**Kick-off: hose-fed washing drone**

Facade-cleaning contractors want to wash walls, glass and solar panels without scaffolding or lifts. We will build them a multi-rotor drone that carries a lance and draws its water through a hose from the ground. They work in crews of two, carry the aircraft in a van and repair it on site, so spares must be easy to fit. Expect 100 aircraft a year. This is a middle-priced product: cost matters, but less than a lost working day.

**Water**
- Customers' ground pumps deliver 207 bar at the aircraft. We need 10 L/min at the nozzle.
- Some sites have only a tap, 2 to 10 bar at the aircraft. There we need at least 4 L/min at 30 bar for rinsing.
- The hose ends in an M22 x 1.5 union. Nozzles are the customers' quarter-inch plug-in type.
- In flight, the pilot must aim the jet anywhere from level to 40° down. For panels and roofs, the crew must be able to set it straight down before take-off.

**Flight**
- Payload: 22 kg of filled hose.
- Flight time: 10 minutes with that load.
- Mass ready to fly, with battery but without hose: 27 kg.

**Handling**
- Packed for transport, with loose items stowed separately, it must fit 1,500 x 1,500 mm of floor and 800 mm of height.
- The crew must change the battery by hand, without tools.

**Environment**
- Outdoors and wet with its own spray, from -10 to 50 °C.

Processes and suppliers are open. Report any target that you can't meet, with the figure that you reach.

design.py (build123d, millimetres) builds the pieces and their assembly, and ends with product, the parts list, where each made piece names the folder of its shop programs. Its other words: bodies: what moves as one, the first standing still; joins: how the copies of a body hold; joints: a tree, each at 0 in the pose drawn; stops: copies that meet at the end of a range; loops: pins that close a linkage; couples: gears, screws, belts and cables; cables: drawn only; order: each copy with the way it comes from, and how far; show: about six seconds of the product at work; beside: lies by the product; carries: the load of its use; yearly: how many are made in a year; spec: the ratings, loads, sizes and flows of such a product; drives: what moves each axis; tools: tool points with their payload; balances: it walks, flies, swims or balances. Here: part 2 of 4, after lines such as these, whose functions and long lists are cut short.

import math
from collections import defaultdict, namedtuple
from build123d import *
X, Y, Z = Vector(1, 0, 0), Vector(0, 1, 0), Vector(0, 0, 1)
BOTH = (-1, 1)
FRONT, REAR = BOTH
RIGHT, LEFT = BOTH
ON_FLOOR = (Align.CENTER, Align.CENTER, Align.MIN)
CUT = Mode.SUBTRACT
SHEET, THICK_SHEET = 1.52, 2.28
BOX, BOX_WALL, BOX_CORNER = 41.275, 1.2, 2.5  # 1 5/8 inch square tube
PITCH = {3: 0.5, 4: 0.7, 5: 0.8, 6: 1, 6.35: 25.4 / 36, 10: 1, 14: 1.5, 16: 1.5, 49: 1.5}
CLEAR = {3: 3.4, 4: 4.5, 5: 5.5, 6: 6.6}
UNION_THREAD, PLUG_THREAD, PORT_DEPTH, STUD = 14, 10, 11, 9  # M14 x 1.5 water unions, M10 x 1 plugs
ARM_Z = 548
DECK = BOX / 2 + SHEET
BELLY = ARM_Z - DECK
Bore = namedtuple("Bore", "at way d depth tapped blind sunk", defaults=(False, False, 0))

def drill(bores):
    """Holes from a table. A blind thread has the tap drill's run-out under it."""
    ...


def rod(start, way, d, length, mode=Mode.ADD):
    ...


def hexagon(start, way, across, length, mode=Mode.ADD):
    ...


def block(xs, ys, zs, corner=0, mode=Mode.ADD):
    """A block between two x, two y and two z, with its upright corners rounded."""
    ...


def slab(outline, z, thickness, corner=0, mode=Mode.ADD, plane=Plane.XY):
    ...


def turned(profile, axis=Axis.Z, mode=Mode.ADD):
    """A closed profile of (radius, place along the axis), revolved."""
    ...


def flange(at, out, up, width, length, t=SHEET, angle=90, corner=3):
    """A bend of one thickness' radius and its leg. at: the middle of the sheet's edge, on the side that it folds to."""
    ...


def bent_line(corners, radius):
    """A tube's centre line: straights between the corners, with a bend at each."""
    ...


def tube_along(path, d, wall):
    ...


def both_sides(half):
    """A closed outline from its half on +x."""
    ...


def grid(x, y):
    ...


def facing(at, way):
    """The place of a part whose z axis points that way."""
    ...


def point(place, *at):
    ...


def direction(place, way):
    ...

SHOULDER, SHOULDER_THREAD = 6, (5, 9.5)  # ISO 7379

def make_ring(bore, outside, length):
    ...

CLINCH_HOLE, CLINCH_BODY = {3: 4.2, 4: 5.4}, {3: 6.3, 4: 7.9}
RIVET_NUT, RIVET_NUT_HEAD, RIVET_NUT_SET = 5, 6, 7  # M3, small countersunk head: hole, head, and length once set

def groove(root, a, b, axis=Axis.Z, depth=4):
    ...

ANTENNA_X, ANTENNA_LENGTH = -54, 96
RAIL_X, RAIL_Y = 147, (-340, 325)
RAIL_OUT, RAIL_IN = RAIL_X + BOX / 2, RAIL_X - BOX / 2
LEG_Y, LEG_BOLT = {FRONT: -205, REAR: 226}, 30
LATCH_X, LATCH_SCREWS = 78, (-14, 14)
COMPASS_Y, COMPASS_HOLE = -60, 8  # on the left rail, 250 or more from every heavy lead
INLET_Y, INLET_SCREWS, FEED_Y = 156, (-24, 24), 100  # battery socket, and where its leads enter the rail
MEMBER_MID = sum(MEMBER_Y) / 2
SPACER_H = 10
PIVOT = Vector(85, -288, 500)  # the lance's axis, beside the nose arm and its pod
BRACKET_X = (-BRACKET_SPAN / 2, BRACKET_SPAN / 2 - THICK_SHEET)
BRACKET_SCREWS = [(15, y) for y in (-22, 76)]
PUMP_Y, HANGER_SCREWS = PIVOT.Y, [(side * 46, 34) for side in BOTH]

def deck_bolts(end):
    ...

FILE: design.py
def make_board_spacer():
    with BuildPart() as spacer:
        hexagon((0, 0, 0), -Z, 5.5, SPACER_H)
        rod((0, 0, 0), -Z, 3, SPACER_H + 4)
        rod((0, 0, 0), -Z, 3, 6, CUT)
    return spacer.part


def make_module(length, width, height):
    """A cased electronic unit."""
    with BuildPart() as module:
        block((-length / 2, length / 2), (-width / 2, width / 2), (0, height), 4)
        chamfer(module.edges().group_by(Axis.Z)[-1], 1.5)
    return module.part


def make_compass():
    with BuildPart() as compass:
        add(make_module(28, 28, 10))
        rod((0, 0, 0), -Z, COMPASS_HOLE - 0.4, 3)  # its lead leaves through this nipple, into the rail
    return compass.part


def make_satellite_antenna():
    with BuildPart() as puck:
        Cylinder(24, 14, align=ON_FLOOR)
        fillet(puck.edges().sort_by(Axis.Z)[-1], 6)
    return puck.part


# ---------------------------------------------------------------- battery: z = 0 is its underside

BATTERY = Vector(0, 174, 340)
PACK, LID, LID_Z = (196, 92), (204, 100), (220, 282)
HANDLE_HALF, HANDLE_RISE, GLAND_Z, GLAND_LENGTH = 70, 34, 253, 14
PAD, PAD_SQUEEZED = (60, 12, 5), 3.5
CRADLE = BATTERY - Z * PAD_SQUEEZED
LINER_T, LINER_PLAY, LINER_X, LINER_WIDTH, LINER_LENGTH, LINER_FLARE = 2, 0.4, 89, 16, 104, (9, 16)
CRADLE_HALF = (PACK[0] / 2 + PAD_SQUEEZED, PACK[1] / 2 + LINER_PLAY + LINER_T)
CRADLE_TOP = ARM_Z - BOX / 2 - CRADLE.Z
CRADLE_SIDE, PAD_Z, STRAP_SCREWS, STRAP_SCREW_Z = 136, 109, (-18, 0, 18), 127
GUIDE_Z, GUIDE_WIDTH = (8, 128), 20
LATCH = Vector(0, MEMBER_MID, ARM_Z + DECK)
BOLT_HALF, BOLT_Z, BOLT_BITE, BOLT_TRAVEL, BOLT_KNOB = 7, (1, 7), 5, 6, (0, 4)
STRAP_T, STRAP_X, STRAP_Y, STRAP_HALF = 3.04, RAIL_IN + 9, -16, 26
CRADLE_SCREWS = [(side * STRAP_X, STRAP_Y + y) for side in BOTH for y in STRAP_SCREWS]
STRAP_TAPS = [Bore((CRADLE_HALF[0] + SHEET, y, STRAP_SCREW_Z), X, 3, STRAP_T, True) for y in STRAP_SCREWS]


def make_battery():
    with BuildPart() as battery:
        block((-PACK[0] / 2, PACK[0] / 2), (-PACK[1] / 2, PACK[1] / 2), (0, LID_Z[0]), 7)
        chamfer(battery.edges().group_by(Axis.Z)[0], 2.5)
        with BuildSketch(Plane.XY.offset(LID_Z[0])) as lid:
            Rectangle(*LID)
            chamfer(lid.vertices(), 6)
        extrude(amount=LID_Z[1] - LID_Z[0])
        chamfer(battery.edges().group_by(Axis.Z)[-1], 4)
        block((-52, 52), (-30, 30), (LID_Z[1] - 5, LID_Z[1]), 8, CUT)  # room for the fingers
        for side in BOTH:
            block((side * 64, side * 88), (-18, 18), (LID_Z[1], LID_Z[1] + 6), 3)
            for x in (-76, 0, 76):  # seams of the lid
                block((x - 0.8, x + 0.8), (side * (LID[1] / 2 - 1), side * LID[1]), (LID_Z[0] + 26, LID_Z[1]), mode=CUT)
            block((-80, 80), (side * (PACK[1] / 2 - 1.2), side * PACK[1]), (20, LID_Z[0] - 20), mode=CUT)
            with Locations((side * LATCH_X, -LID[1] / 2, LATCH.Z - BATTERY.Z + sum(BOLT_Z) / 2)):  # pocket for the latch
                Box(30, 2 * BOLT_BITE + 2, BOLT_Z[1] - BOLT_Z[0] + 0.8, mode=CUT)
        for z in (166, 184):  # button and window of the charge gauge
            with Locations((34, -PACK[1] / 2, z)):
                Box(12, 7, 13, mode=CUT)
        with BuildSketch(Plane.XY.offset(LID_Z[0] + 18)):
            Rectangle(LID[0] + 2, LID[1] + 2)
            RectangleRounded(LID[0] - 2, LID[1] - 2, 11, mode=CUT)
        extrude(amount=1.5, mode=CUT)
    return battery.part


def make_battery_handle():
    with BuildPart() as handle:
        with BuildSketch(Plane.XZ):
            with BuildLine():
                outer = ThreePointArc((-HANDLE_HALF - 4, 0), (0, HANDLE_RISE - 2), (HANDLE_HALF + 4, 0))
                inner = ThreePointArc((-HANDLE_HALF + 2, 0), (0, HANDLE_RISE - 6), (HANDLE_HALF - 2, 0))
                Line(outer @ 0, inner @ 0)
                Line(outer @ 1, inner @ 1)
            make_face()
        extrude(amount=11, both=True)
    return handle.part


def make_battery_gland():
    with BuildPart() as gland:
        turned([(0, 0), (13, 0), (13, 5), (11.5, 8), (11, GLAND_LENGTH), (0, GLAND_LENGTH)])
    return gland.part


# Each pole has its own well, one round and one square, so that the plug goes in one way only. Two small contacts carry the pack's data
POLE_OFFSET, POLE_PIN, POLE_WELL, WELL_DEPTH, DATA_PINS = 8.5, 10, 15, 15, [(2.5, side * 8.3) for side in BOTH]
PLUG_BODY, SOCKET_SIZE = 56, (24, 38, 40)


def pole_outlines(plane, size):
    with BuildSketch(plane) as poles:
        with Locations((POLE_OFFSET, 0)):
            Circle(size / 2)
        with Locations((-POLE_OFFSET, 0)):
            RectangleRounded(size, size, 2.5)
    return poles.sketch


def make_battery_plug():
    """z = 0 is where the lead enters."""
    with BuildPart() as plug:
        for z, wide, thick in ((0, 22, 15), (-24, 36, 20), (-PLUG_BODY, 36, 20)):
            with BuildSketch(Plane.XY.offset(z)):
                RectangleRounded(wide, thick, 5)
        loft(ruled=True)
        extrude(pole_outlines(Plane.XY.offset(-PLUG_BODY), POLE_WELL - 0.3), 1 - WELL_DEPTH)
        slab([(9, -46), (14.5, -38), (15.5, -38), (15.5, -67), (13.8, -67), (12.2, -64), (13.8, -64), (13.8, -50), (9, -50)], -4, 8,
             plane=Plane.YZ)  # catch
        drill([Bore((side * POLE_OFFSET, 0, -PLUG_BODY), -Z, POLE_PIN, WELL_DEPTH) for side in BOTH])
        for x, y in DATA_PINS:
            rod((x, y, -PLUG_BODY), -Z, 1.5, 6)
    return plug.part


def make_battery_socket():
    """Its back lies on x = 0, its mouth looks up. The pins end below the rim, and each well drains outward."""
    deep, wide, high = SOCKET_SIZE
    mouth, floor = Plane((-deep / 2, 0, high / 2), Y, Z), high / 2 - WELL_DEPTH
    with BuildPart() as socket:
        block((-deep, 0), (-wide / 2, wide / 2), (-high / 2, high / 2), 4)
        block((-3, 0), (INLET_SCREWS[0] - 5, INLET_SCREWS[1] + 5), (-6, 6))
        slab([(-deep, high / 2 - 3), (-deep - 1.5, high / 2 - 7.8), (-deep, high / 2 - 7.8)], -4, 8, plane=Plane.XZ)  # barb for the catch
        extrude(pole_outlines(mouth, POLE_WELL), -WELL_DEPTH, mode=CUT)
        for side in BOTH:
            rod((-deep, side * POLE_OFFSET, floor + 1), X, 4, 6, CUT)
            rod((-deep / 2, side * POLE_OFFSET, floor), Z, POLE_PIN, WELL_DEPTH - 3)
        drill([Bore(point(mouth.location, x, y, 0), -Z, 1.5, 7) for x, y in DATA_PINS] + [Bore((-3, y, 0), X, CLEAR[3], 3) for y in INLET_SCREWS])
    return socket.part


def make_latch_case():
    with BuildPart() as case:
        block((-BOLT_HALF - 2, BOLT_HALF + 2), (-12, 13), (0, BOLT_Z[1] + 1.6), 1.5)
        block((LATCH_SCREWS[0] - 5, LATCH_SCREWS[1] + 5), (-12, 13), (0, 1.5), 3)
        block((-BOLT_HALF - 0.1, BOLT_HALF + 0.1), (-10.5, 13), (BOLT_Z[0] - 0.1, BOLT_Z[1] + 0.1), mode=CUT)
        block((-4.1, 4.1), (BOLT_KNOB[0] - BOLT_TRAVEL, BOLT_KNOB[1]), (BOLT_Z[1], BOLT_Z[1] + 2), mode=CUT)
        with Locations([(x, 0) for x in LATCH_SCREWS]):
            Hole(CLEAR[3] / 2)
    return case.part


def make_latch_bolt():
    """The lid pushes it back by its ramp, and it springs into the lid's pocket. Drawn back by its knob, it stays open."""
    tip, (low, high) = BATTERY.Y - LID[1] / 2 + BOLT_BITE - LATCH.Y, BOLT_Z
    with BuildPart() as bolt:
        slab([(-3, low), (tip, low), (tip, low + 0.6), (tip - BOLT_BITE - 0.4, high), (-3, high)], -BOLT_HALF, 2 * BOLT_HALF, plane=Plane.YZ)
        block((-4, 4), BOLT_KNOB, (high, high + 6))
    return bolt.part


def make_cradle_liner():
    """Hooks over a corner guide, whose inner face is y = 0 and whose top is z = 0. Its ramp leads the pack in"""
    out, up = LINER_FLARE[0] - LINER_T, LINER_FLARE[1]
    hook = SHEET + 0.3
    with BuildPart() as liner:
        slab([(0, -LINER_LENGTH), (0, 0), (hook, 0), (hook, -8), (hook + LINER_T, -8), (hook + LINER_T, 5), (out + LINER_T, up - 1), (out, up),
              (-LINER_T, 0), (-LINER_T, -LINER_LENGTH)], -LINER_WIDTH / 2, LINER_WIDTH, plane=Plane.YZ)
    return liner.part


def make_cradle():
    x, y = CRADLE_HALF
    web = 2 * (y - SHEET)
    with BuildPart() as cradle:
        block((SHEET - x, x - SHEET), (-web / 2, web / 2), (-SHEET, 0))
        block((20 - x, x - 20), (-28, 28), (-SHEET, 0), 8, CUT)
        for side in BOTH:
            flange((0, side * web / 2, 0), side * Y, Z, 2 * (x - GUIDE_WIDTH - 6), 12)
            flange((side * (x - SHEET), 0, 0), side * X, Z, web, CRADLE_SIDE - SHEET)
            for edge in BOTH:  # corner guides
                flange((side * x, edge * web / 2, sum(GUIDE_Z) / 2), edge * Y, -side * X, GUIDE_Z[1] - GUIDE_Z[0], GUIDE_WIDTH)
            slab(both_sides([(35, 14), (35, 100)]), side * x - 3, 6, 5, CUT, Plane.YZ)
            drill([Bore((side * x, STRAP_Y + y, STRAP_SCREW_Z), side * X, CLEAR[3], SHEET) for y in STRAP_SCREWS])
    return cradle.part


def make_cradle_strap():
    x, t = CRADLE_HALF[0] + SHEET, STRAP_T
    with BuildPart() as strap:
        block((x, x + t), (-STRAP_HALF, STRAP_HALF), (STRAP_SCREW_Z - 7, CRADLE_TOP - 2 * t))
        flange((x + t, 0, CRADLE_TOP - 2 * t), Z, X, 2 * STRAP_HALF, RAIL_X - x - t, t)
        slab(both_sides([(16, CRADLE_SIDE), (16, CRADLE_TOP - 18)]), x, t, 5, CUT, Plane.YZ)
        drill(STRAP_TAPS + [Bore((STRAP_X, y, CRADLE_TOP), -Z, CLEAR[3], t) for y in STRAP_SCREWS])
    return strap.part


def make_cradle_pad():
    with BuildPart() as pad:
        block((-PAD[0] / 2, PAD[0] / 2), (-PAD[1] / 2, PAD[1] / 2), (0, PAD[2]), 2)
    return pad.part


# ---------------------------------------------------------------- landing gear

LEG_D, LEG_WALL, LEG_BEND = 25.4, 1, 51
FOOT_D, FOOT_LENGTH, FOOT_X, FOOT_Y = 37, 100, 266, (-264, 241)
FOOT_Z, KNEE_Z, ARCH_Z = FOOT_D / 2, 420, 106
TOE_Y, ARCH_Y = {FRONT: -396, REAR: 365}, (160, 104, -118, -185)
LEG_SOCKET_D, LEG_SOCKET_BORE, LEG_SOCKET, LEG_FLANGE, LEG_SCREW_Z = 29.5, 25.5, 46, 7, -30
CROSS_D, CROSS_WALL, CROSS_BEND, CROSS_X, CROSS_GAP = 15.875, 1.2, 48, 128, 28
PAYLOAD_X, PAYLOAD_Z, PAYLOAD_WALL = 113, 211, 1.5
JAW_R, JAW_HEIGHT, JAW_LENGTH, JAW_FACE, JAW_GAP, JAW_BOLTS = 15.5, 20, 50, 11, 0.5, (19, 40)


def on_leg(side, y, z):
    """A point in the leaning plane of a leg loop."""
    return Vector(side * (RAIL_X + (FOOT_X - RAIL_X) * (KNEE_Z - z) / (KNEE_Z - FOOT_Z)), y, z)


def leg_corners(side):
    skid = zip((TOE_Y[REAR], *ARCH_Y, TOE_Y[FRONT]), (FOOT_Z, FOOT_Z, ARCH_Z, ARCH_Z, FOOT_Z, FOOT_Z))
    loop = [on_leg(side, y, z) for y, z in [(LEG_Y[REAR], KNEE_Z), *skid, (LEG_Y[FRONT], KNEE_Z)]]
    return [Vector(side * RAIL_X, LEG_Y[REAR], BELLY), *loop, Vector(side * RAIL_X, LEG_Y[FRONT], BELLY)]


def make_leg(side):
    with BuildPart() as leg:
        tube_along(bent_line(leg_corners(side), LEG_BEND), LEG_D, LEG_WALL)
        for y in LEG_Y.values():
            rod((side * RAIL_X - LEG_D, y, BELLY + LEG_SCREW_Z), X, CLEAR[4], 2 * LEG_D, CUT)
    return leg.part


LEG_SOCKET_HOLES = [Bore((LEG_SOCKET_D / 2, 0, LEG_SCREW_Z), -X, CLEAR[4], LEG_SOCKET_D)]


def make_leg_socket():
    with BuildPart() as socket:
        with BuildSketch() as plate:
            Polygon(*both_sides([(7, -LEG_BOLT - 7), (17, -8), (17, 8), (7, LEG_BOLT + 7)]), align=None)
            fillet(plate.vertices(), 6)
        extrude(amount=-LEG_FLANGE)
        rod((0, 0, 0), -Z, LEG_SOCKET_D, LEG_SOCKET)
        Hole(LEG_SOCKET_BORE / 2)
        with GridLocations(0, 2 * LEG_BOLT, 1, 2):
            Hole(2.5)
        drill(LEG_SOCKET_HOLES)
    return socket.part


def leg_clamp_place(side, end):
    """z up the leg, x along the cross tube's end, which leaves the leg squarely."""
    knee = on_leg(side, LEG_Y[end], KNEE_Z)
    down = (on_leg(side, TOE_Y[end], FOOT_Z) - knee).normalized()
    level = knee + down * ((PAYLOAD_Z - KNEE_Z) / down.Z)
    bend = Vector(side * CROSS_X, level.Y, PAYLOAD_Z)
    at = knee + down * (bend - knee).dot(down)
    return Plane(at, bend - at, -down).location, bend


def cross_corners(end):
    (right, right_bend), (left, left_bend) = (leg_clamp_place(side, end) for side in BOTH)
    return [point(right, CROSS_GAP, 0, 0), right_bend, left_bend, point(left, CROSS_GAP, 0, 0)]


def cross_holes(end):
    places = [leg_clamp_place(side, end)[0] for side in BOTH]
    return [Bore(point(place, JAW_BOLTS[1], CROSS_D / 2, 0), direction(place, -Y), CLEAR[4], CROSS_D) for place in places]


def make_cross_tube(end):
    with BuildPart() as tube:
        tube_along(bent_line(cross_corners(end), CROSS_BEND), CROSS_D, CROSS_WALL)
        for hole in cross_holes(end):
            rod(hole.at - hole.way, hole.way, hole.d, hole.depth + 2, CUT)
    return tube.part


JAW_HOLES = [Bore((x, JAW_FACE + 1, 0), -Y, CLEAR[4], JAW_FACE + 1) for x in JAW_BOLTS]


def make_clamp_jaw():
    with BuildPart() as jaw:
        with BuildSketch() as plan:
            Circle(JAW_R)
            Rectangle(JAW_LENGTH, 2 * JAW_FACE, align=(Align.MIN, Align.CENTER))
            fillet(plan.vertices().filter_by_position(Axis.X, 1, JAW_R), 5)
            Circle(LEG_D / 2, mode=CUT)
            split(bisect_by=Plane.ZX.offset(JAW_GAP))
        extrude(amount=JAW_HEIGHT / 2, both=True)
        rod(X * JAW_LENGTH, -X, CROSS_D, JAW_LENGTH - CROSS_GAP + 1, CUT)
        drill(JAW_HOLES)
    return jaw.part


CROSS_Y = {end: cross_corners(end)[1].Y for end in BOTH}
COPE_TIP = 4
PLATE_Y, PLATE_BOLTS = (-70, 22), (-54, 6)
PLATE_Z = PAYLOAD_Z + CROSS_D / 2
PAYLOAD_HOLES = [Bore((CROSS_D / 2, y, 0), -X, CLEAR[4], CROSS_D) for y in PLATE_BOLTS]  # level, where bending doesn't stress the tube


def make_payload_tube():
    with BuildPart() as tube:
        tube_along(Edge.make_line(Y * (CROSS_Y[FRONT] + COPE_TIP), Y * (CROSS_Y[REAR] - COPE_TIP)), CROSS_D, PAYLOAD_WALL)
        for y in CROSS_Y.values():
            rod((-CROSS_D, y, 0), X, CROSS_D + 0.1, 2 * CROSS_D, CUT)
        for y in PLATE_BOLTS:
            rod((-CROSS_D, y, 0), X, CLEAR[4], 2 * CROSS_D, CUT)
    return tube.part


# ---------------------------------------------------------------- pump under the nose: built about the pump's axis

HANGER_HALF, HANGER_BACK, HANGER_FRONT, HANGER_FLOOR = 53, 48, -51, 371
POST, POST_LENGTH, POSTS = 7.938, 90, [(side * 47, -44) for side in BOTH]
SHELF_Z = HANGER_FLOOR + POST_LENGTH
SHELF_SCREWS = [(side * 38, SHELF_Z + 16) for side in BOTH]
PUMP_SCREWS, PUMP_MOTOR_SCREWS, HEAD_BOLTS, PUMP_PILOT = grid(18, 18), grid(11, 11), grid(24, 24), 26
CAMERA_Z, CAMERA_SCREWS, CAMERA_TAB = 458, (486, 498), 40
PUMP_TOP, HEAD_Z, PUMP_CONTROLLER_Z = HANGER_FLOOR - THICK_SHEET, 294, 440
DRIVE_SHAFT, SHAFT_FLAT, COUPLING_D, COUPLING_Z = 8, 3.5, 25, (379, 409)
COUPLING_TAPS = [Bore((0, -COUPLING_D / 2, z), Y, 4, 9.5, True) for z in (6, 24)]
HANGER_BOLTS = [(0, y - PUMP_Y) for x, y in deck_bolts(FRONT)[:2]]
# The shelf is screwed to the hanger's back and, with the camera, to its tab, and so closes it to a box
SHELF_JOINTS = [(Vector(x, HANGER_BACK, z), -Y) for x, z in SHELF_SCREWS] + [(Vector(0, HANGER_FRONT, z), Y) for z in CAMERA_SCREWS]
SHELF_NUTS = [Bore(at - Z * SHELF_Z, way, CLINCH_HOLE[4], THICK_SHEET) for at, way in SHELF_JOINTS]
HANGER_NUTS = [Bore((x, y, BELLY), -Z, CLINCH_HOLE[4], THICK_SHEET) for x, y in HANGER_SCREWS]
HANGER_HOLES = HANGER_NUTS + [Bore(at - way * THICK_SHEET, way, CLEAR[4], THICK_SHEET) for at, way in SHELF_JOINTS]


def make_hanger():
    t = THICK_SHEET
    with BuildPart() as hanger:
        block((-HANGER_HALF, HANGER_HALF), (HANGER_BACK, HANGER_BACK + t), (HANGER_FLOOR + t, BELLY - 2 * t))
        reach = HANGER_BACK - t - HANGER_FRONT
        flange((0, HANGER_BACK, HANGER_FLOOR + t), -Z, -Y, 2 * HANGER_HALF, reach, t)
        flange((0, HANGER_BACK, BELLY - 2 * t), Z, -Y, 2 * HANGER_HALF, reach - t - 3, t)
        block((-CAMERA_TAB / 2, CAMERA_TAB / 2), (HANGER_FRONT + t, 0), (BELLY - t, BELLY))
        flange((0, HANGER_FRONT + t, BELLY - t), -Y, -Z, CAMERA_TAB, 40, t)
        drill(HANGER_HOLES)
        drill([Bore((x, y, BELLY), -Z, d, t) for spots, d in ((HANGER_BOLTS, CLEAR[5]), (PUMP_SCREWS, 14)) for x, y in spots])
        drill([Bore((x, y, HANGER_FLOOR), -Z, d, t) for spots, d in ((PUMP_SCREWS + POSTS, CLEAR[4]), ([(0, 0)], PUMP_PILOT + 0.3))
               for x, y in spots])
    return hanger.part


def make_motor_shelf():
    t = THICK_SHEET
    with BuildPart() as shelf:
        block((-HANGER_HALF, HANGER_HALF), (HANGER_FRONT + 0.5, HANGER_BACK - 2 * t), (0, t))
        block((-15, 15), (HANGER_FRONT, HANGER_FRONT + 2 * t), (0, t), mode=CUT)
        flange((0, HANGER_FRONT + 2 * t, t), -Y, Z, 22, CAMERA_SCREWS[1] + 6 - SHELF_Z - 2 * t, t)
        flange((0, HANGER_BACK - 2 * t, t), Y, Z, 2 * HANGER_HALF, 19, t)
        with Locations(PUMP_MOTOR_SCREWS + POSTS):
            Hole(CLEAR[4] / 2)
        drill(SHELF_NUTS)
    return shelf.part


POST_TAPS = [Bore(Z * z, way, 4, 9, True, True) for z, way in ((0, Z), (POST_LENGTH, -Z))]


def make_hanger_post():
    with BuildPart() as post:
        Cylinder(POST / 2, POST_LENGTH, align=ON_FLOOR)
        drill(POST_TAPS)
    return post.part


def make_coupling():
    """Two hubs and the acetal disc that slides between them take up 1 mm of offset; they are drawn as one"""
    length = COUPLING_Z[1] - COUPLING_Z[0]
    with BuildPart() as coupling:
        add(make_ring(DRIVE_SHAFT + 0.02, COUPLING_D, length))
        chamfer(coupling.edges().filter_by(GeomType.CIRCLE), 0.4)
        groove(COUPLING_D / 2 - 0.6, length / 2 - 4, length / 2 + 4)
        drill([*COUPLING_TAPS, Bore(Z * (length / 2 - 4), Z, DRIVE_SHAFT + 3, 8)])
    return coupling.part


def flatted_shaft(z0, z1, flat):
    rod(Z * z0, Z, DRIVE_SHAFT, z1 - z0)
    block((-5, 5), (-5, -SHAFT_FLAT), flat, mode=CUT)


def make_pump_motor_stator():
    with BuildPart() as stator:
        turned([(4.1, 0), (34, 0), (34, -8), (30, -8), (30, -29), (4.1, -29)])
        drill([Bore((x, y, 0), -Z, 4, 8) for x, y in PUMP_MOTOR_SCREWS])
    return stator.part


def make_pump_motor_rotor():
    tip = sum(COUPLING_Z) / 2 + 1 - SHELF_Z
    with BuildPart() as rotor:
        turned([(0, -29.2), (30.5, -29.2), (30.5, -9), (37, -9), (37, -30), (33, -35), (0, -35)])
        flatted_shaft(tip, -1, (tip, tip + 13))
    return rotor.part


# Two ways of working, which the changeover valve in the head tells apart by the feed's pressure. A ground pump's 10 L/min go past this pump, which
# stands still and shut off. A tap feeds its suction, and it makes 5 L/min at 48 bar for rinsing.
# The controller stops it when the inlet valve shuts or it runs dry
GROUND_BAR, TAP_BAR, CHANGEOVER_BAR, SUCTION_BAR = 207, 10, 12, 16
RISER_X = 12.5
PUMP_HEIGHT = PUMP_TOP - HEAD_Z


def make_pump_body():
    """Suction port on the axis, delivery port beside it. The plungers and check valves between them are inside the cartridge"""
    with BuildPart() as pump:
        turned([(0, 0), (35, 0), (35, 24), (32, 30), (32, PUMP_HEIGHT - 12), (34, PUMP_HEIGHT - 10), (34, PUMP_HEIGHT), (PUMP_PILOT / 2, PUMP_HEIGHT),
                (PUMP_PILOT / 2, PUMP_HEIGHT + 4), (0, PUMP_HEIGHT + 4)])
        with Locations(HEAD_BOLTS):
            Cone(7, 5.5, 30, align=ON_FLOOR)
        drill([Bore((x, y, 0), Z, 5, 14) for x, y in HEAD_BOLTS] + [Bore((x, y, PUMP_HEIGHT), -Z, 4, 9) for x, y in PUMP_SCREWS])
        drill([Bore((x, 0, 0), Z, 6, 12) for x in (0, RISER_X)] + [Bore(Z * (PUMP_HEIGHT + 4), -Z, DRIVE_SHAFT + 0.1, 36)])
    return pump.part


def make_pump_shaft():
    tip = sum(COUPLING_Z) / 2 - 1 - HEAD_Z
    with BuildPart() as shaft:
        flatted_shaft(PUMP_HEIGHT - 32, tip, (tip - 13, tip))
    return shaft.part


def port(at, way, thread):
    return Bore(at, way, thread, PORT_DEPTH, True, True)


def passage(at, way, d, depth):
    return Bore(at, way, d, depth, blind=True)


GALLERY_Z, GALLERY_END, TOWER_X, TOWER_Z, OUTLET = -27, 112, 78, (-63, 2), Vector(104, 0, -50)
HEAD_FLANGE, HEAD_INLET, GAUGE_PORT, SPILL_PORT = 5, Vector(0, 0, -56), Vector(RISER_X, -46, -46), Vector(-44, 0, -14)
PORT_FLOOR = PORT_DEPTH + 2 * PITCH[UNION_THREAD]
GALLERY_D, RISER_D = 6, 4  # no wider than the flow needs, since the bronze bears the full pressure where the passages cross
HEAD_BORES = [
    Bore((0, 0, 0), -Z, 7, HEAD_FLANGE),
    port((GALLERY_END, 0, GALLERY_Z), -X, UNION_THREAD), passage((GALLERY_END - PORT_FLOOR, 0, GALLERY_Z), -X, GALLERY_D, GALLERY_END - PORT_FLOOR),
    port((TOWER_X, 0, TOWER_Z[1]), -Z, UNION_THREAD), passage((TOWER_X, 0, TOWER_Z[1]), -Z, GALLERY_D, TOWER_Z[1] - OUTLET.Z + 5),
    port(OUTLET, -X, UNION_THREAD), passage(OUTLET, -X, 5.5, OUTLET.X - TOWER_X),
    passage((RISER_X, 0, 0), -Z, RISER_D, 4 - GAUGE_PORT.Z),
    port(GAUGE_PORT, Y, PLUG_THREAD), passage(GAUGE_PORT, Y, 5, -GAUGE_PORT.Y),
    port(SPILL_PORT, X, PLUG_THREAD), passage(SPILL_PORT, X, 4.5, -SPILL_PORT.X),  # from the suction side to its relief valve
    *[Bore((x, y, 0), -Z, CLEAR[5], HEAD_FLANGE) for x, y in HEAD_BOLTS],
]
# The changeover valve goes in through the inlet, and the elbow keeps it there. It seals in two reamed steps, under and over the gallery
Step = namedtuple("Step", "name d mouth floor ring ring_z")
INLET_STEP = Step("Inlet", 11.5, HEAD_INLET.Z + PORT_FLOOR, -21, (9, 1.5), -37)
SUCTION_STEP = Step("Suction", 10.5, INLET_STEP.floor, -HEAD_FLANGE, (8, 1.5), -18.3)
CAVITY, STEP_CHAMFER, STEP_ANGLE = (INLET_STEP, SUCTION_STEP), 0.4, 30


def boss(start, way, d, length, blend=1.5):
    rod(start, way, d, length)
    fillet(edges(Select.NEW), blend)


def pump_head_casting(stock=0):
    with BuildPart() as head:
        block((-30, 30), (-30, 30), (-HEAD_FLANGE, stock), 6)
        block((-17, 21), (-11, 11), (HEAD_INLET.Z, -1), 9)
        fillet(edges(Select.NEW), 0.6)
        boss(Z * GALLERY_Z, X, 15.5, GALLERY_END - 5)
        boss((GALLERY_END, 0, GALLERY_Z), -X, 19, 18)
        boss((TOWER_X, 0, TOWER_Z[0]), Z, 21, TOWER_Z[1] - TOWER_Z[0])
        boss(OUTLET, -X, 19, OUTLET.X - TOWER_X)
        boss(GAUGE_PORT, Y, 14.5, -GAUGE_PORT.Y, 1)
        boss(SPILL_PORT, X, 15, -SPILL_PORT.X, 0.7)
        for x in (-7, 11):  # valve chests
            boss((x, -27, -19), Y, 15, 27, 1)
    return head.part


def make_pump_head():
    with BuildPart() as head:
        add(pump_head_casting())
        drill([port(HEAD_INLET, Z, UNION_THREAD), *HEAD_BORES])
        for step in CAVITY:
            r, lead_in = step.d / 2, STEP_CHAMFER / math.tan(math.radians(STEP_ANGLE))
            turned([(0, step.mouth), (r + STEP_CHAMFER, step.mouth), (r, step.mouth + lead_in), (r, step.floor), (0, step.floor)], mode=CUT)
    return head.part


# At rest the water runs through the hollow spool and round the seat to the suction, and the gallery is shut. A high feed lifts the spool by its
# collar onto the seat: the suction is shut, and the spool's cross hole opens to the gallery. z is the head's
CAGE_FOOT, CAGE_SEAT, CAGE_OUTLET, CAGE_PORT, SPRING_ROOM = HEAD_INLET.Z + STUD + 0.5, -12, -8.5, 3, 12
SPOOL_D, SPOOL_BORE, SPOOL_COLLAR, SPOOL_FOOT, SPOOL_LIFT = 5.5, 4, 7, -45, 4

def make_changeover_cage():
    """The spool's spring and seals are inside it"""
    top, (low, high) = SUCTION_STEP.floor, (step.d / 2 - 0.03 for step in CAVITY)
    with BuildPart() as cage:
        turned([(0, CAGE_FOOT), (low, CAGE_FOOT), (low, -34), (4.5, -32), (4.5, -22), (high, -21), (high, top - 0.8), (high - 0.3, top), (0, top)])
        for step in CAVITY:
            groove(step.ring[0] / 2, step.ring_z - 1, step.ring_z + 1)
        groove(4, SPILL_PORT.Z - 2, CAGE_OUTLET + 2)
        drill([Bore(Z * CAGE_FOOT, Z, SPOOL_D, CAGE_SEAT - CAGE_FOOT), Bore(Z * SPOOL_FOOT, Z, SPOOL_COLLAR, SPRING_ROOM),
               Bore(Z * (GALLERY_Z - 1), Z, SPOOL_COLLAR, 2), Bore(Z * top, -Z, 5, top - CAGE_OUTLET + 2)])
        drill([Bore((-low, 0, z), X, CAGE_PORT, 2 * low) for z in (GALLERY_Z, SPILL_PORT.Z, CAGE_OUTLET)])
    return cage.part


def make_changeover_spool():
    foot, length = Z * SPOOL_FOOT, CAGE_SEAT - SPOOL_LIFT - SPOOL_FOOT
    with BuildPart() as spool:
        rod(foot, Z, SPOOL_D - 0.04, length)
        rod(foot, Z, SPOOL_COLLAR - 0.04, 2)
        drill([Bore(foot, Z, SPOOL_BORE, length), Bore((-SPOOL_D / 2, 0, GALLERY_Z - SPOOL_LIFT), X, CAGE_PORT, SPOOL_D)])
    return spool.part


# Fittings: z = 0 is the port's face, and the stud points to -z
HOSE_D, HOSE_BORE, WATER_BORE, FERRULE, HOSE_SEAT, ELBOW = 10.6, 4.8, 6, 32, 10, 11
HOSE_BEND, HOSE_LEAD = 42, 76  # SAE 100R8 hose of 3/16 inch bends to R38


def stud_and_hexagon(thread, flats, height):
    rod((0, 0, 0), -Z, thread, STUD)
    hexagon((0, 0, 0), Z, flats, height)


def make_port_plug(length, thread=PLUG_THREAD):
    with BuildPart() as plug:
        stud_and_hexagon(thread, 17, 6)
        turned([(0, 6), (8, 6), (8.5 - length / 10, length - 1.5), (7 - length / 10, length), (0, length)])
    return plug.part


def make_relief_valve():
    with BuildPart() as valve:
        stud_and_hexagon(UNION_THREAD, 19, 6)
        turned([(0, 6), (7, 6), (7, 13), (5, 15), (0, 15)])
    return valve.part


def make_suction_relief():
    """Spills through its cap whatever leaks to the suction side. Poppet and spring lie between its two bores"""
    length = 36
    with BuildPart() as valve:
        add(make_port_plug(length))
        drill([Bore(Z * -STUD, Z, 4, STUD), Bore(Z * length, -Z, 4, STUD)])
    return valve.part


def make_hose_union():
    with BuildPart() as union:
        stud_and_hexagon(UNION_THREAD, 17, 7)
        rod((0, 0, 0), Z, HOSE_D + 3, FERRULE)
        rod(Z * HOSE_SEAT, Z, HOSE_D, FERRULE, CUT)
        Hole(HOSE_BORE / 2)
    return union.part


def make_hose_elbow():
    with BuildPart() as elbow:
        stud_and_hexagon(UNION_THREAD, 17, ELBOW + 8)
        rod(Z * ELBOW, X, HOSE_D + 3, FERRULE + 4)
        drill([Bore((HOSE_SEAT, 0, ELBOW), X, HOSE_D, FERRULE), Bore(Z * ELBOW, X, HOSE_BORE, FERRULE),
               Bore(Z * -STUD, Z, WATER_BORE, STUD + ELBOW + 3)])
    return elbow.part


def make_hose(start, end, *through):
    """From the seat of one ferrule to that of the other."""
    corners = [start.position, point(start, 0, 0, HOSE_LEAD), *through, point(end, 0, 0, HOSE_LEAD), end.position]
    with BuildPart() as hose:
        tube_along(bent_line(corners, HOSE_BEND), HOSE_D, (HOSE_D - HOSE_BORE) / 2)
    return hose.part


GAUGE_R, GAUGE_DIAL, GAUGE_TICKS = 23, 31, 9


def make_gauge():
    with BuildPart() as gauge:
        stud_and_hexagon(PLUG_THREAD, 14, 10)
        turned([(0, 10), (GAUGE_R - 4, 10), (GAUGE_R - 2, 12), (GAUGE_R - 2, 28), (GAUGE_R, 28), (GAUGE_R, 33), (GAUGE_R - 2, 35),
                (GAUGE_R - 3.5, 35), (GAUGE_R - 3.5, GAUGE_DIAL), (0, GAUGE_DIAL)])
    return gauge.part


def make_gauge_dial():
    with BuildPart() as dial:
        Cylinder(GAUGE_R - 3.5, 1, align=ON_FLOOR)
        with Locations(Z), PolarLocations(GAUGE_R - 7, GAUGE_TICKS, -45, 270, endpoint=True):
            Box(4, 0.8, 0.8, mode=CUT)
    return dial.part


def make_gauge_hand():
    with BuildPart() as hand:
        Cylinder(2.5, 1.2, align=ON_FLOOR)
        slab([(5, 3), (3.5, 5), (-10.3, -9.8), (-10, -10.3)], 0, 0.8)
    return hand.part


CAMERA_DEPTH, CAMERA_LAMP_X = 28, 37


def make_camera():
    """Its back lies on y = 0."""
    with BuildPart() as camera:
        with BuildSketch(Plane.XZ) as front:
            Polygon(*both_sides([(52, -14), (52, 12), (22, 22)]), align=None)
            fillet(front.vertices(), 11)
        extrude(amount=CAMERA_DEPTH)
        fillet(camera.edges().group_by(Axis.Y)[0], 3)
        block((-CAMERA_TAB / 2, CAMERA_TAB / 2), (-5, 0), (10, 56))
        rod((0, -CAMERA_DEPTH, 3), -Y, 20, 3)
        rod((0, -CAMERA_DEPTH - 3, 3), Y, 13, 2, CUT)
        drill([Bore(Z * (z - CAMERA_Z), -Y, CLEAR[4], 5) for z in CAMERA_SCREWS])
    return camera.part


def make_camera_lamp():
    with BuildPart() as lamp:
        turned([(0, 0), (9.5, 0), (9, 3), (7.5, 3), (3, 0.8), (2, 2), (0, 2.4)])
    return lamp.part


# ---------------------------------------------------------------- inlet valve and hose anchor, on the payload tubes

VALVE = Vector(-28, -12, PLATE_Z + THICK_SHEET)
VALVE_TOP, VALVE_FLOOR, VALVE_THREAD, VALVE_LIFT, VALVE_FOOT = 46, 24, 16, 2.5, 6
VALVE_INLET, VALVE_OUTLET, VALVE_PLUG = Vector(-40, 0, 3), Vector(30, 0, 14), Vector(-62, 0, 29)
VALVE_SCREWS = [(0, side * 19) for side in BOTH]
VALVE_BORES = [
    port(VALVE_PLUG, X, PLUG_THREAD), passage(VALVE_PLUG, X, 7, -VALVE_PLUG.X),
    port(VALVE_INLET, Z, UNION_THREAD), passage(VALVE_INLET, Z, 6, VALVE_PLUG.Z - VALVE_INLET.Z + 1),
    port(VALVE_OUTLET, -X, UNION_THREAD), passage(VALVE_OUTLET, -X, 6, VALVE_OUTLET.X),
    *[Bore((x, y, 0), Z, 4, VALVE_FOOT, True) for x, y in VALVE_SCREWS],
]
# The cartridge brings its own seat. Its nose seals in the reamed step of the cavity, between inlet and outlet; z from the head's top
NOSE_D, NOSE_END, NOSE_RING, NOSE_RING_Z, SEAT_Z, SEAT_BORE = 12, -28, (9.5, 1.5), -25, -21, 5
NOSE_SEAT = Bore(Z * VALVE_FLOOR, -Z, NOSE_D, VALVE_FLOOR - VALVE_OUTLET.Z + 4, sunk=NOSE_D + 0.6)


def valve_head_casting(stock=0):
    with BuildPart() as head:
        block((-9, 9), (-25, 25), (0, VALVE_FOOT), 5)
        boss((0, 0, 0), Z, 24, VALVE_TOP + stock, 0.6)
        boss(VALVE_PLUG, X, 15, -VALVE_PLUG.X)
        boss(VALVE_INLET, Z, 20, 42)
        boss(VALVE_OUTLET, -X, 19, VALVE_OUTLET.X, 1)
    return head.part


def make_valve_head():
    with BuildPart() as head:
        add(valve_head_casting())
        top = Z * VALVE_TOP
        drill([Bore(top, -Z, VALVE_THREAD, PORT_DEPTH), Bore(top, -Z, VALVE_THREAD - PITCH[VALVE_THREAD], VALVE_TOP - VALVE_FLOOR), NOSE_SEAT])
        drill(VALVE_BORES)
    return head.part


def make_solenoid():
    with BuildPart() as solenoid:
        stud_and_hexagon(VALVE_THREAD, 22, 8)
        turned([(0, 8), (19, 8), (21, 10), (21, 52), (14, 56), (14, 84), (12, 86), (0, 86)])
        block((-9, 9), (-30, 0), (26, 46), 2)
        rod(Z * NOSE_END, Z, NOSE_D - 0.06, -NOSE_END)
        groove(NOSE_RING[0] / 2, NOSE_RING_Z - 1, NOSE_RING_Z + 1)
        drill([Bore(Z * SEAT_Z, Z, 9.1, 20 + VALVE_LIFT - SEAT_Z), Bore(Z * SEAT_Z, -Z, SEAT_BORE, SEAT_Z - NOSE_END, sunk=SEAT_BORE + 1),
               Bore((-NOSE_D / 2, 0, VALVE_PLUG.Z - VALVE_TOP), X, SEAT_BORE, NOSE_D)])
    return solenoid.part


def make_valve_plunger():
    with BuildPart() as plunger:
        turned([(0, 20), (4.5, 20), (4.5, SEAT_Z + 8), (3.2, SEAT_Z + 7), (3.2, SEAT_Z + 0.2), (1.5, SEAT_Z - 1.5), (0, SEAT_Z - 1.5)])
    return plunger.part


INLET_LENGTH = 58


def make_inlet_coupling():
    with BuildPart() as inlet:
        stud_and_hexagon(UNION_THREAD, 19, 12)
        turned([(0, 12), (10, 12), (10, 34), (8, 36), (8, 40), (11, 40), (11, INLET_LENGTH), (0, INLET_LENGTH)])  # M22 x 1.5 hose union
        Hole(WATER_BORE / 2)
    return inlet.part


HOUSING_X, HOUSING_FRONT, HOUSING_Z = (-84, 4), -158, (180, 248)
HOUSING_BACK = PLATE_Y[0] - 2 * THICK_SHEET
HOUSING_SCREWS = [(x, z) for x in (HOUSING_X[0] - 12, HOUSING_X[1] + 12) for z in (187, 200)]
ANCHOR_SCREWS = [(y, 192) for y in (-118, -104, -90)]
PLATE_NUTS = [Bore((x, HOUSING_BACK, z - PLATE_Z), Y, CLINCH_HOLE[3], THICK_SHEET) for x, z in HOUSING_SCREWS]
HOUSING_NUTS = [Bore((HOUSING_X[0] - SHEET, y, z), X, CLINCH_HOLE[3], SHEET) for y, z in ANCHOR_SCREWS]
ANCHOR_Y, ANCHOR_FOOT = (-128, -42), 142
# The hose's weight hangs under the centre of mass, and so on both tubes alike. Its shackle and 600 N weak link belong to the hose
EYE, EYE_BORE, EYE_WIRE, EYE_DROP, EYE_COLLAR, EYE_STUD = Vector(0, 8, PLATE_Z), 16, 6, 15, 17, 13
PLATE_HALF = PAYLOAD_X + CROSS_D / 2
PLATE_HOLES = [Bore((side * (PLATE_HALF + THICK_SHEET), y, -CROSS_D / 2), -side * X, CLEAR[4], THICK_SHEET) for side in BOTH for y in PLATE_BOLTS]


def make_hose_eye():
    with BuildPart() as eye:
        rod((0, 0, 0), Z, 6, EYE_STUD)
        rod((0, 0, 0), -Z, EYE_COLLAR, 5)
        with Locations(Plane(Z * -EYE_DROP, z_dir=Y)):
            Torus((EYE_BORE + EYE_WIRE) / 2, EYE_WIRE / 2)
    return eye.part


def make_payload_plate():
    t, (front, back) = THICK_SHEET, PLATE_Y
    with BuildPart() as plate:
        block((t - PLATE_HALF, PLATE_HALF - t), (front + 3, back - 3), (0, t))
        for x, y, out, width, length in ((sum(HOUSING_X) / 2, front, -Y, 128, PLATE_Z - t - HOUSING_Z[0]), (0, back, Y, 204, 17)):
            block((x - width / 2, x + width / 2), (y, 0), (0, t))
            flange((x, y, 0), out, -Z, width, length, t)
        for side in BOTH:
            flange((side * (PLATE_HALF - t), sum(PLATE_Y) / 2, 0), side * X, -Z, back - front - 6, 14, t)
        block((18, 98), (-54, -4), (0, t), 8, CUT)
        with Locations([(VALVE.X + x, VALVE.Y + y) for x, y in VALVE_SCREWS]):
            Hole(CLEAR[4] / 2)
        with Locations((EYE.X, EYE.Y)):
            Hole(CLEAR[6] / 2)
        with Locations((VALVE.X + VALVE_INLET.X, VALVE.Y)):
            Hole(13)
        drill(PLATE_NUTS + PLATE_HOLES)
    return plate.part


def make_anchor_housing():
    middle, high = sum(HOUSING_Z) / 2, HOUSING_Z[1] - HOUSING_Z[0]
    with BuildPart() as housing:
        block((HOUSING_X[0] + SHEET, HOUSING_X[1] - SHEET), (HOUSING_FRONT - SHEET, HOUSING_FRONT), HOUSING_Z)
        for side, x in zip(BOTH, HOUSING_X):
            root = HOUSING_BACK - 2 * SHEET
            flange((x - side * SHEET, HOUSING_FRONT, middle), side * X, Y, high, root - 3 - HOUSING_FRONT - SHEET, corner=2)
            block((x, x + side * SHEET), (root - 10, root), (HOUSING_Z[0], HOUSING_Z[0] + 26))
            flange((x + side * SHEET, root, HOUSING_Z[0] + 13), Y, side * X, 26, 15)
        drill([Bore((x, HOUSING_BACK, z), -Y, CLEAR[3] + 0.4, SHEET) for x, z in HOUSING_SCREWS] + HOUSING_NUTS)
        drill([Bore((x, HOUSING_FRONT, z), -Y, 7, SHEET) for x, z in ((-62, 196), (-46, 210))])  # for the hose's ties
    return housing.part


def make_hose_anchor():
    """Its inner face lies on x = 0. The hose's slack tail is lashed to it, so that it doesn't work at the coupling."""
    with BuildPart() as anchor:
        with BuildSketch(Plane.YZ):
            Polygon((ANCHOR_Y[0], ANCHOR_FOOT), (ANCHOR_Y[1], ANCHOR_FOOT), (ANCHOR_Y[1], 178), (-81, 178), (-81, 200), (ANCHOR_Y[0], 200),
                    align=None)
            with Locations((ANCHOR_Y[0] - 14, 170)):
                Circle(22, mode=CUT)
            with Locations((-84, 160)):
                Circle(4.5, mode=CUT)
        extrude(amount=-THICK_SHEET)
        flange((-THICK_SHEET, sum(ANCHOR_Y) / 2, ANCHOR_FOOT), -Z, -X, ANCHOR_Y[1] - ANCHOR_Y[0], 16, THICK_SHEET, 30)
        drill([Bore((0, y, z), -X, CLEAR[3], THICK_SHEET) for y, z in ANCHOR_SCREWS])
    return anchor.part


# ---------------------------------------------------------------- lance: its mount is built about the pivot

LANCE_DIP, LANCE_RANGE = 2, (-5, 45)
LANCE_D, LANCE_WALL, LANCE_TIP, LANCE_BEND = 9.525, 1.2, 60, 30
PIPE_D, PIPE_WALL, PIPE_LENGTH, PIPE_SOCKET = 15.875, 4, 520, (16, 22)
# Length of each end by its angle. Each plugs into the pipe, is turned until its nozzle looks down, and is clamped there by its swivel nut.
# The 35 N of recoil ask 13 N m of the pivot with the 25 degree end and 23 N m with the 90 degree end, which is 62 MPa in the pipe
LANCE_ENDS = {0: 448, 25: 400, 90: 160}
UNION_FLATS, UNION_HEX, UNION_SOCKET, COUPLER_LENGTH, COUPLER_R, COUPLER_COLLAR = 17.462, 10, 7, 34, 12, 15
MOUNT_TOP = BELLY - PIVOT.Z
LANCE_HUB_HALF, LANCE_HUB_R, LANCE_HUB_NOSE, JOURNAL, JOURNAL_END = 11.5, 12, -44, 18, 17
PIVOT_BUSH, BUSH_FLANGE = (JOURNAL, 20, 4), (26, 1)
# A linear servo with a self-locking screw pushes the hub's lever, on an arm of 52 to 59: the lance stays where it is without power
LEVER, LEVER_T, LEVER_R, SERVO_ANCHOR, SERVO_FORCE, SERVO_SPEED = 59, 6, 7, Vector(0, 171, -4), (500, 750), 20
SERVO_TUBE, SERVO_ROD, SERVO_BORE, CLEVIS = 112, 10, 30, 12
SWIVEL_HEX, SWIVEL_LENGTH, SWIVEL_SPINDLE, SWIVEL_PORT = 6, 24, 12, -26
WATER_X = SWIVEL_HEX + SWIVEL_LENGTH / 2


def lever_pin(aim):
    return (Z * -LEVER).rotate(Axis.X, aim)


def servo_length(aim):
    return (lever_pin(aim) - SERVO_ANCHOR).length


LEVER_EYE = lever_pin(-LANCE_DIP)
PIPE_SEAT = Y * (LANCE_HUB_NOSE + PIPE_SOCKET[1])
LANCE_HUB_PORTS = [port(PIPE_SEAT, Y, UNION_THREAD)._replace(depth=PORT_DEPTH + 2), port(X * JOURNAL_END, -X, PLUG_THREAD)]
LANCE_HUB_WAYS = [passage(PIPE_SEAT, Y, 5, -PIPE_SEAT.Y), passage(X * JOURNAL_END, -X, WATER_BORE, JOURNAL_END + 3)]
BRACKET_BORES = [Bore((0, 0, 0), X, PIVOT_BUSH[1], THICK_SHEET), Bore(SERVO_ANCHOR, X, SHOULDER, THICK_SHEET)]


def make_lance_hub():
    """The horn on its nose meets the deck at the top of the range, and keeps the lance out of the nose rotor."""
    r, nose, rise = LANCE_HUB_R, LANCE_HUB_NOSE, math.radians(-LANCE_RANGE[0] - LANCE_DIP)
    horn = [(y, (MOUNT_TOP + y * math.sin(rise)) / math.cos(rise)) for y in (nose + 7, nose)]
    with BuildPart() as hub:
        with BuildSketch(Plane.YZ) as side:
            Polygon((nose, -r), (0, -r), (0, r), (nose + 12, r), *horn, align=None)
            fillet(side.vertices().sort_by_distance((nose + 12, r))[0], 7)
            Circle(r)
        extrude(amount=LANCE_HUB_HALF, both=True)
        with BuildSketch(Plane.YZ.rotated((-LANCE_DIP, 0, 0))):
            Polygon(*both_sides([(LEVER_R, -LEVER), (r - 1, 0)]), align=None)
            with Locations((0, -LEVER)):
                Circle(LEVER_R)
                Circle(SHOULDER / 2, mode=CUT)
        extrude(amount=LEVER_T / 2, both=True)
        fillet(hub.edges().filter_by(Axis.X).sort_by_distance((0, -r, -r))[0], 6)
        rod(X * -JOURNAL_END, X, JOURNAL - 0.08, 2 * JOURNAL_END)
        drill([Bore(Y * nose, Y, *PIPE_SOCKET), *LANCE_HUB_PORTS, *LANCE_HUB_WAYS])
    return hub.part


def make_pivot_bush():
    with BuildPart() as bush:
        rod((0, 0, 0), Z, *BUSH_FLANGE)
        rod(Z * BUSH_FLANGE[1], -Z, PIVOT_BUSH[1] + 0.06, PIVOT_BUSH[2])
        Hole(JOURNAL / 2)
    return bush.part


def make_servo_bracket():
    """One on each side of the hub, with its face on x = 0. They take the servo's thrust between them, so that the deck doesn't."""
    t, front, back, (_, y, z) = THICK_SHEET, -30, 84, SERVO_ANCHOR
    with BuildPart() as bracket:
        with BuildSketch(Plane.YZ) as web:
            Polygon((front, MOUNT_TOP - 2 * t), (front, 6), (-12, -17), (14, -17), (36, -5), (y + 10, z - 9), (y + 10, z + 9), (back, 13),
                    (back, MOUNT_TOP - 2 * t), align=None)
            fillet(web.vertices().filter_by_position(Axis.Y, -20, 10), 6)
        extrude(amount=t)
        flange((t, (front + back) / 2, MOUNT_TOP - 2 * t), Z, X, back - front, 17, t)
        drill(BRACKET_BORES)
        with Locations(BRACKET_SCREWS):
            Hole(CLEAR[4] / 2)
    return bracket.part


def make_servo_case():
    """z runs from its anchor pin along the rod; the motor lies beside the screw."""
    half = BRACKET_X[1] - 0.2
    with BuildPart() as servo:
        rod(X * -half, X, 16, 2 * half)
        block((-12, 12), (-35, 11), (5, 28), 8)
        rod(Z * 28, Z, 19, SERVO_TUBE - 28)
        rod((0, -23, 28), Z, 23, 56)
        drill([Bore(X * -half, X, SHOULDER, 2 * half), Bore(Z * SERVO_BORE, Z, SERVO_ROD + 0.1, SERVO_TUBE)])
    return servo.part


def make_servo_shaft():
    """z = 0 is the pin of its clevis."""
    with BuildPart() as shaft:
        rod(Z * -16, -Z, SERVO_ROD, servo_length(LANCE_RANGE[1]) - SERVO_BORE - 16)
        slab(both_sides([(6, -19), (6, 7)]), -CLEVIS / 2, CLEVIS, 3, plane=Plane.YZ)
        block((-LEVER_T / 2 - 0.2, LEVER_T / 2 + 0.2), (-7, 7), (-15, 8), mode=CUT)
        rod(X * -CLEVIS / 2, X, SHOULDER, CLEVIS, CUT)
    return shaft.part


def make_swivel_spindle():
    with BuildPart() as spindle:
        stud_and_hexagon(PLUG_THREAD, 14, SWIVEL_HEX - 0.2)
        rod((0, 0, 0), Z, SWIVEL_SPINDLE - 0.1, SWIVEL_HEX + SWIVEL_LENGTH - 2.2)
        groove(4, WATER_X - 3, WATER_X + 3)
        drill([Bore(Z * -STUD, Z, 5, STUD + WATER_X + 3), Bore((-5, 0, WATER_X), X, 4, 10)])
    return spindle.part


def make_swivel_body():
    """It rides on its spindle's own bearings. Its stay stands just under the bracket's flange, and keeps it from turning."""
    with BuildPart() as body:
        rod(X * SWIVEL_HEX, X, 21, SWIVEL_LENGTH)
        rod(X * WATER_X, -Z, 19, -SWIVEL_PORT)
        slab(both_sides([(8, 0), (14, MOUNT_TOP - THICK_SHEET - 0.5)]), SWIVEL_HEX + 1, 2, plane=Plane.YZ)
        outlet = (WATER_X, 0, SWIVEL_PORT)
        drill([Bore(X * SWIVEL_HEX, X, SWIVEL_SPINDLE, SWIVEL_LENGTH - 2), port(outlet, Z, UNION_THREAD), Bore(outlet, Z, 5, -SWIVEL_PORT)])
    return body.part


UNION_STUD, UNION_RELIEF, UNION_BORE = 10.5, (6, -2.5, 0), 9.6
# The joint of pipe and end: z = 0 is the pipe's face
NIPPLE_D, NIPPLE_DEPTH, NIPPLE_BORE, NIPPLE_RING, NIPPLE_RING_Z, NIPPLE_COLLAR, NIPPLE_TAIL = 9, 10, 4, (6.5, 1.5), -6, (12.2, 4), 18
NIPPLE_GROOVE = (NIPPLE_RING[0] / 2, NIPPLE_RING_Z - 1, NIPPLE_RING_Z + 1)
NIPPLE_NOSE = [(NIPPLE_D / 2 - 0.5, -NIPPLE_DEPTH), (NIPPLE_D / 2 - 0.03, 1 - NIPPLE_DEPTH), (NIPPLE_D / 2 - 0.03, 0), (NIPPLE_COLLAR[0] / 2, 0),
               (NIPPLE_COLLAR[0] / 2, NIPPLE_COLLAR[1])]
NIPPLE_BACK = [(LANCE_D / 2 - LANCE_WALL - 0.1, NIPPLE_TAIL + 3), (LANCE_D / 2 - LANCE_WALL - 0.1, NIPPLE_TAIL), (LANCE_D / 2, NIPPLE_TAIL),
               (LANCE_D / 2, NIPPLE_COLLAR[1])]
NUT_Z, NUT_THREAD, NUT_HOLE = (-7.5, 7), 9, 10.2
PIPE_STUD = [(UNION_THREAD / 2 - 1, 0), (UNION_THREAD / 2, 1), (UNION_THREAD / 2, UNION_STUD), (PIPE_D / 2, UNION_STUD)]
PIPE_RELIEFS = [(UNION_RELIEF[0], z, z - UNION_RELIEF[1]) for z in (UNION_STUD + UNION_RELIEF[1], PIPE_LENGTH - UNION_STUD)]
PIPE_MOUTH = Bore(Z * PIPE_LENGTH, -Z, NIPPLE_D, NIPPLE_DEPTH + 2, sunk=NIPPLE_D + 1)


def make_lance_pipe():
    bore = PIPE_D / 2 - PIPE_WALL
    with BuildPart() as pipe:
        turned([(bore, 0), *PIPE_STUD, *[(r, PIPE_LENGTH - z) for r, z in reversed(PIPE_STUD)], (bore, PIPE_LENGTH)])
        for relief in PIPE_RELIEFS:
            groove(*relief)
        drill([PIPE_MOUTH])
    return pipe.part


def make_lance_nipple():
    with BuildPart() as nipple:
        turned([(0, -NIPPLE_DEPTH), *NIPPLE_NOSE, *reversed(NIPPLE_BACK), (0, NIPPLE_BACK[0][1])])
        groove(*NIPPLE_GROOVE)
        Hole(NIPPLE_BORE / 2)
    return nipple.part


def make_lance_union():
    with BuildPart() as union:
        turned([(0, -UNION_STUD), (UNION_THREAD / 2 - 1, -UNION_STUD), (UNION_THREAD / 2, 1 - UNION_STUD), (UNION_THREAD / 2, 0), (0, 0)])
        groove(*UNION_RELIEF)
        hexagon((0, 0, 0), Z, UNION_FLATS, UNION_HEX)
        rod(Z * UNION_HEX, -Z, UNION_BORE, UNION_SOCKET, CUT)
        Hole(WATER_BORE / 2)
    return union.part


def make_lance_nut():
    mouth = Z * NUT_Z[0]
    with BuildPart() as nut:
        hexagon(mouth, Z, UNION_FLATS, NUT_Z[1] - NUT_Z[0])
        drill([Bore(mouth, Z, UNION_THREAD, NUT_THREAD), Bore(mouth, Z, UNION_THREAD - PITCH[UNION_THREAD], NIPPLE_COLLAR[1] - NUT_Z[0])])
        Hole(NUT_HOLE / 2)
    return nut.part


def lance_corners(length, angle):
    knee = Z * (length - LANCE_TIP)
    return [Vector(), *[knee] * bool(angle), knee + Z.rotate(Axis.Y, angle) * LANCE_TIP]


def make_lance_end(angle):
    with BuildPart() as end:
        tube_along(bent_line(lance_corners(LANCE_ENDS[angle], angle), LANCE_BEND), LANCE_D, LANCE_WALL)
    return end.part


def make_quick_coupler():
    with BuildPart() as coupler:
        hexagon((0, 0, 0), Z, 19, 11)
        turned([(0, 11), (8.5, 11), (8.5, COUPLER_COLLAR), (COUPLER_R, COUPLER_COLLAR), (COUPLER_R, 19), (11, 20), (11, 28), (COUPLER_R, 29),
                (COUPLER_R, 32), (9, 32), (9, COUPLER_LENGTH), (0, COUPLER_LENGTH)])
        drill([Bore((0, 0, 0), Z, UNION_THREAD, PORT_DEPTH), Bore(Z * COUPLER_LENGTH, -Z, 11.8, 15)])  # 1/4 inch nozzle plug
        Hole(WATER_BORE / 2)
    return coupler.part


NOZZLE_LENGTH, NOZZLE_BORE = 13, 1.1


def make_nozzle():
    with BuildPart() as nozzle:
        turned([(2.5, -15), (5.9, -15), (5.9, 3), (8, 3), (11.5, NOZZLE_LENGTH - 2), (11, NOZZLE_LENGTH), (6, NOZZLE_LENGTH), (5, 9),
                (NOZZLE_BORE / 2, 9), (NOZZLE_BORE / 2, 8), (2.5, 6)])
        with Locations(Z * 4), PolarLocations(12, 8):
            Cylinder(2, NOZZLE_LENGTH, align=ON_FLOOR, mode=CUT)
    return nozzle.part


# ---------------------------------------------------------------- where each copy goes, in the order of assembly

PLACES, BODIES = defaultdict(list), defaultdict(list, frame=[])
JOINS, JOINTS, LOOPS, COUPLES, STOPS, DRIVES, BESIDE = [], [], [], [], [], [], []


class Bench:
    """The steps of the aircraft's assembly, or of a group that is built aside."""

    def __init__(self, name, body="frame"):
        self.name, self.body, self.steps = name, body, []

    def put(self, piece, at, way=Z, travel=60, body=None, join=None, **how):
        """One copy, which comes from the side "way" of its own axes. join: (other copy, kind)."""
        self.steps.append({"put": [], **(how or {"from": direction(at, way), "travel": travel})})
        return self.also(piece, at, body, join)

    def also(self, piece, at, body=None, join=None):
        """A further copy in the same step."""
        PLACES[piece].append(at)
        copy = f"{piece}-{len(PLACES[piece])}"
        BODIES[body or self.body].append(copy)
        self.steps[-1]["put"].append(copy)
        if join:
            JOINS.append([copy, *join])
        return copy

    def screws(self, piece, frame, spots, way=Z, travel=30, body=None, **how):
        """Screws, nuts or spacers that all come from one side."""
        first, *others = (frame * facing(spot, way) for spot in spots)
        return [self.put(piece, first, Z, travel, body, **how), *(self.also(piece, at, body) for at in others)]

    def clinch_nuts(self, sheet, frame, holes):
        """A nut pressed into the far end of each hole."""
        for hole in holes:
            thread = next(d for d in CLINCH_HOLE if CLINCH_HOLE[d] == hole.d)
            self.put(f"Clinch nut M{thread}", frame * facing(Vector(hole.at) + hole.way * hole.depth, hole.way), travel=10, join=(sheet, "press"))

    def rivet_nuts(self, tube, frame, holes):
        for hole in holes:
            if hole.d == RIVET_NUT:
                self.put("Rivet nut", frame * facing(hole.at, hole.way), -Z, 15, join=(tube, "crimp"))

    def mount(self, group, way, travel=100):
        self.steps += [{"group": group.name, "steps": group.steps}, {"put": ["@" + group.name], "from": way, "travel": travel}]


def at_height(spots, z):
    return [(x, y, z) for x, y in spots]


def hinge(name, on, moves, at, axis, **more):
    JOINTS.append({"name": name, "type": "hinge", "on": on, "moves": moves, "at": at, "axis": axis, **more})


def slide(name, on, moves, at, axis, **more):
    JOINTS.append({"name": name, "type": "slide", "on": on, "moves": moves, "at": at, "axis": axis, **more})


WORLD, ARM_PLANE = Location(), Pos(Z=ARM_Z)
ENDS, SIDES = {FRONT: "Front", REAR: "Rear"}, {RIGHT: "Right", LEFT: "Left"}
# Thread lock goes on every screw without a lock nut, and thread sealant on every plug or fitting without a seal of its own
LOCKED_M3X6, LOCKED_M4X8 = (f"Screw {size} with thread lock" for size in ("M3x6", "M4x8"))
ROTOR_RPM, ROTOR_TORQUE = 4200, (3.5, 10)
ANTENNA_PLACE = Pos(ANTENNA_X, 0, -BOX / 2)
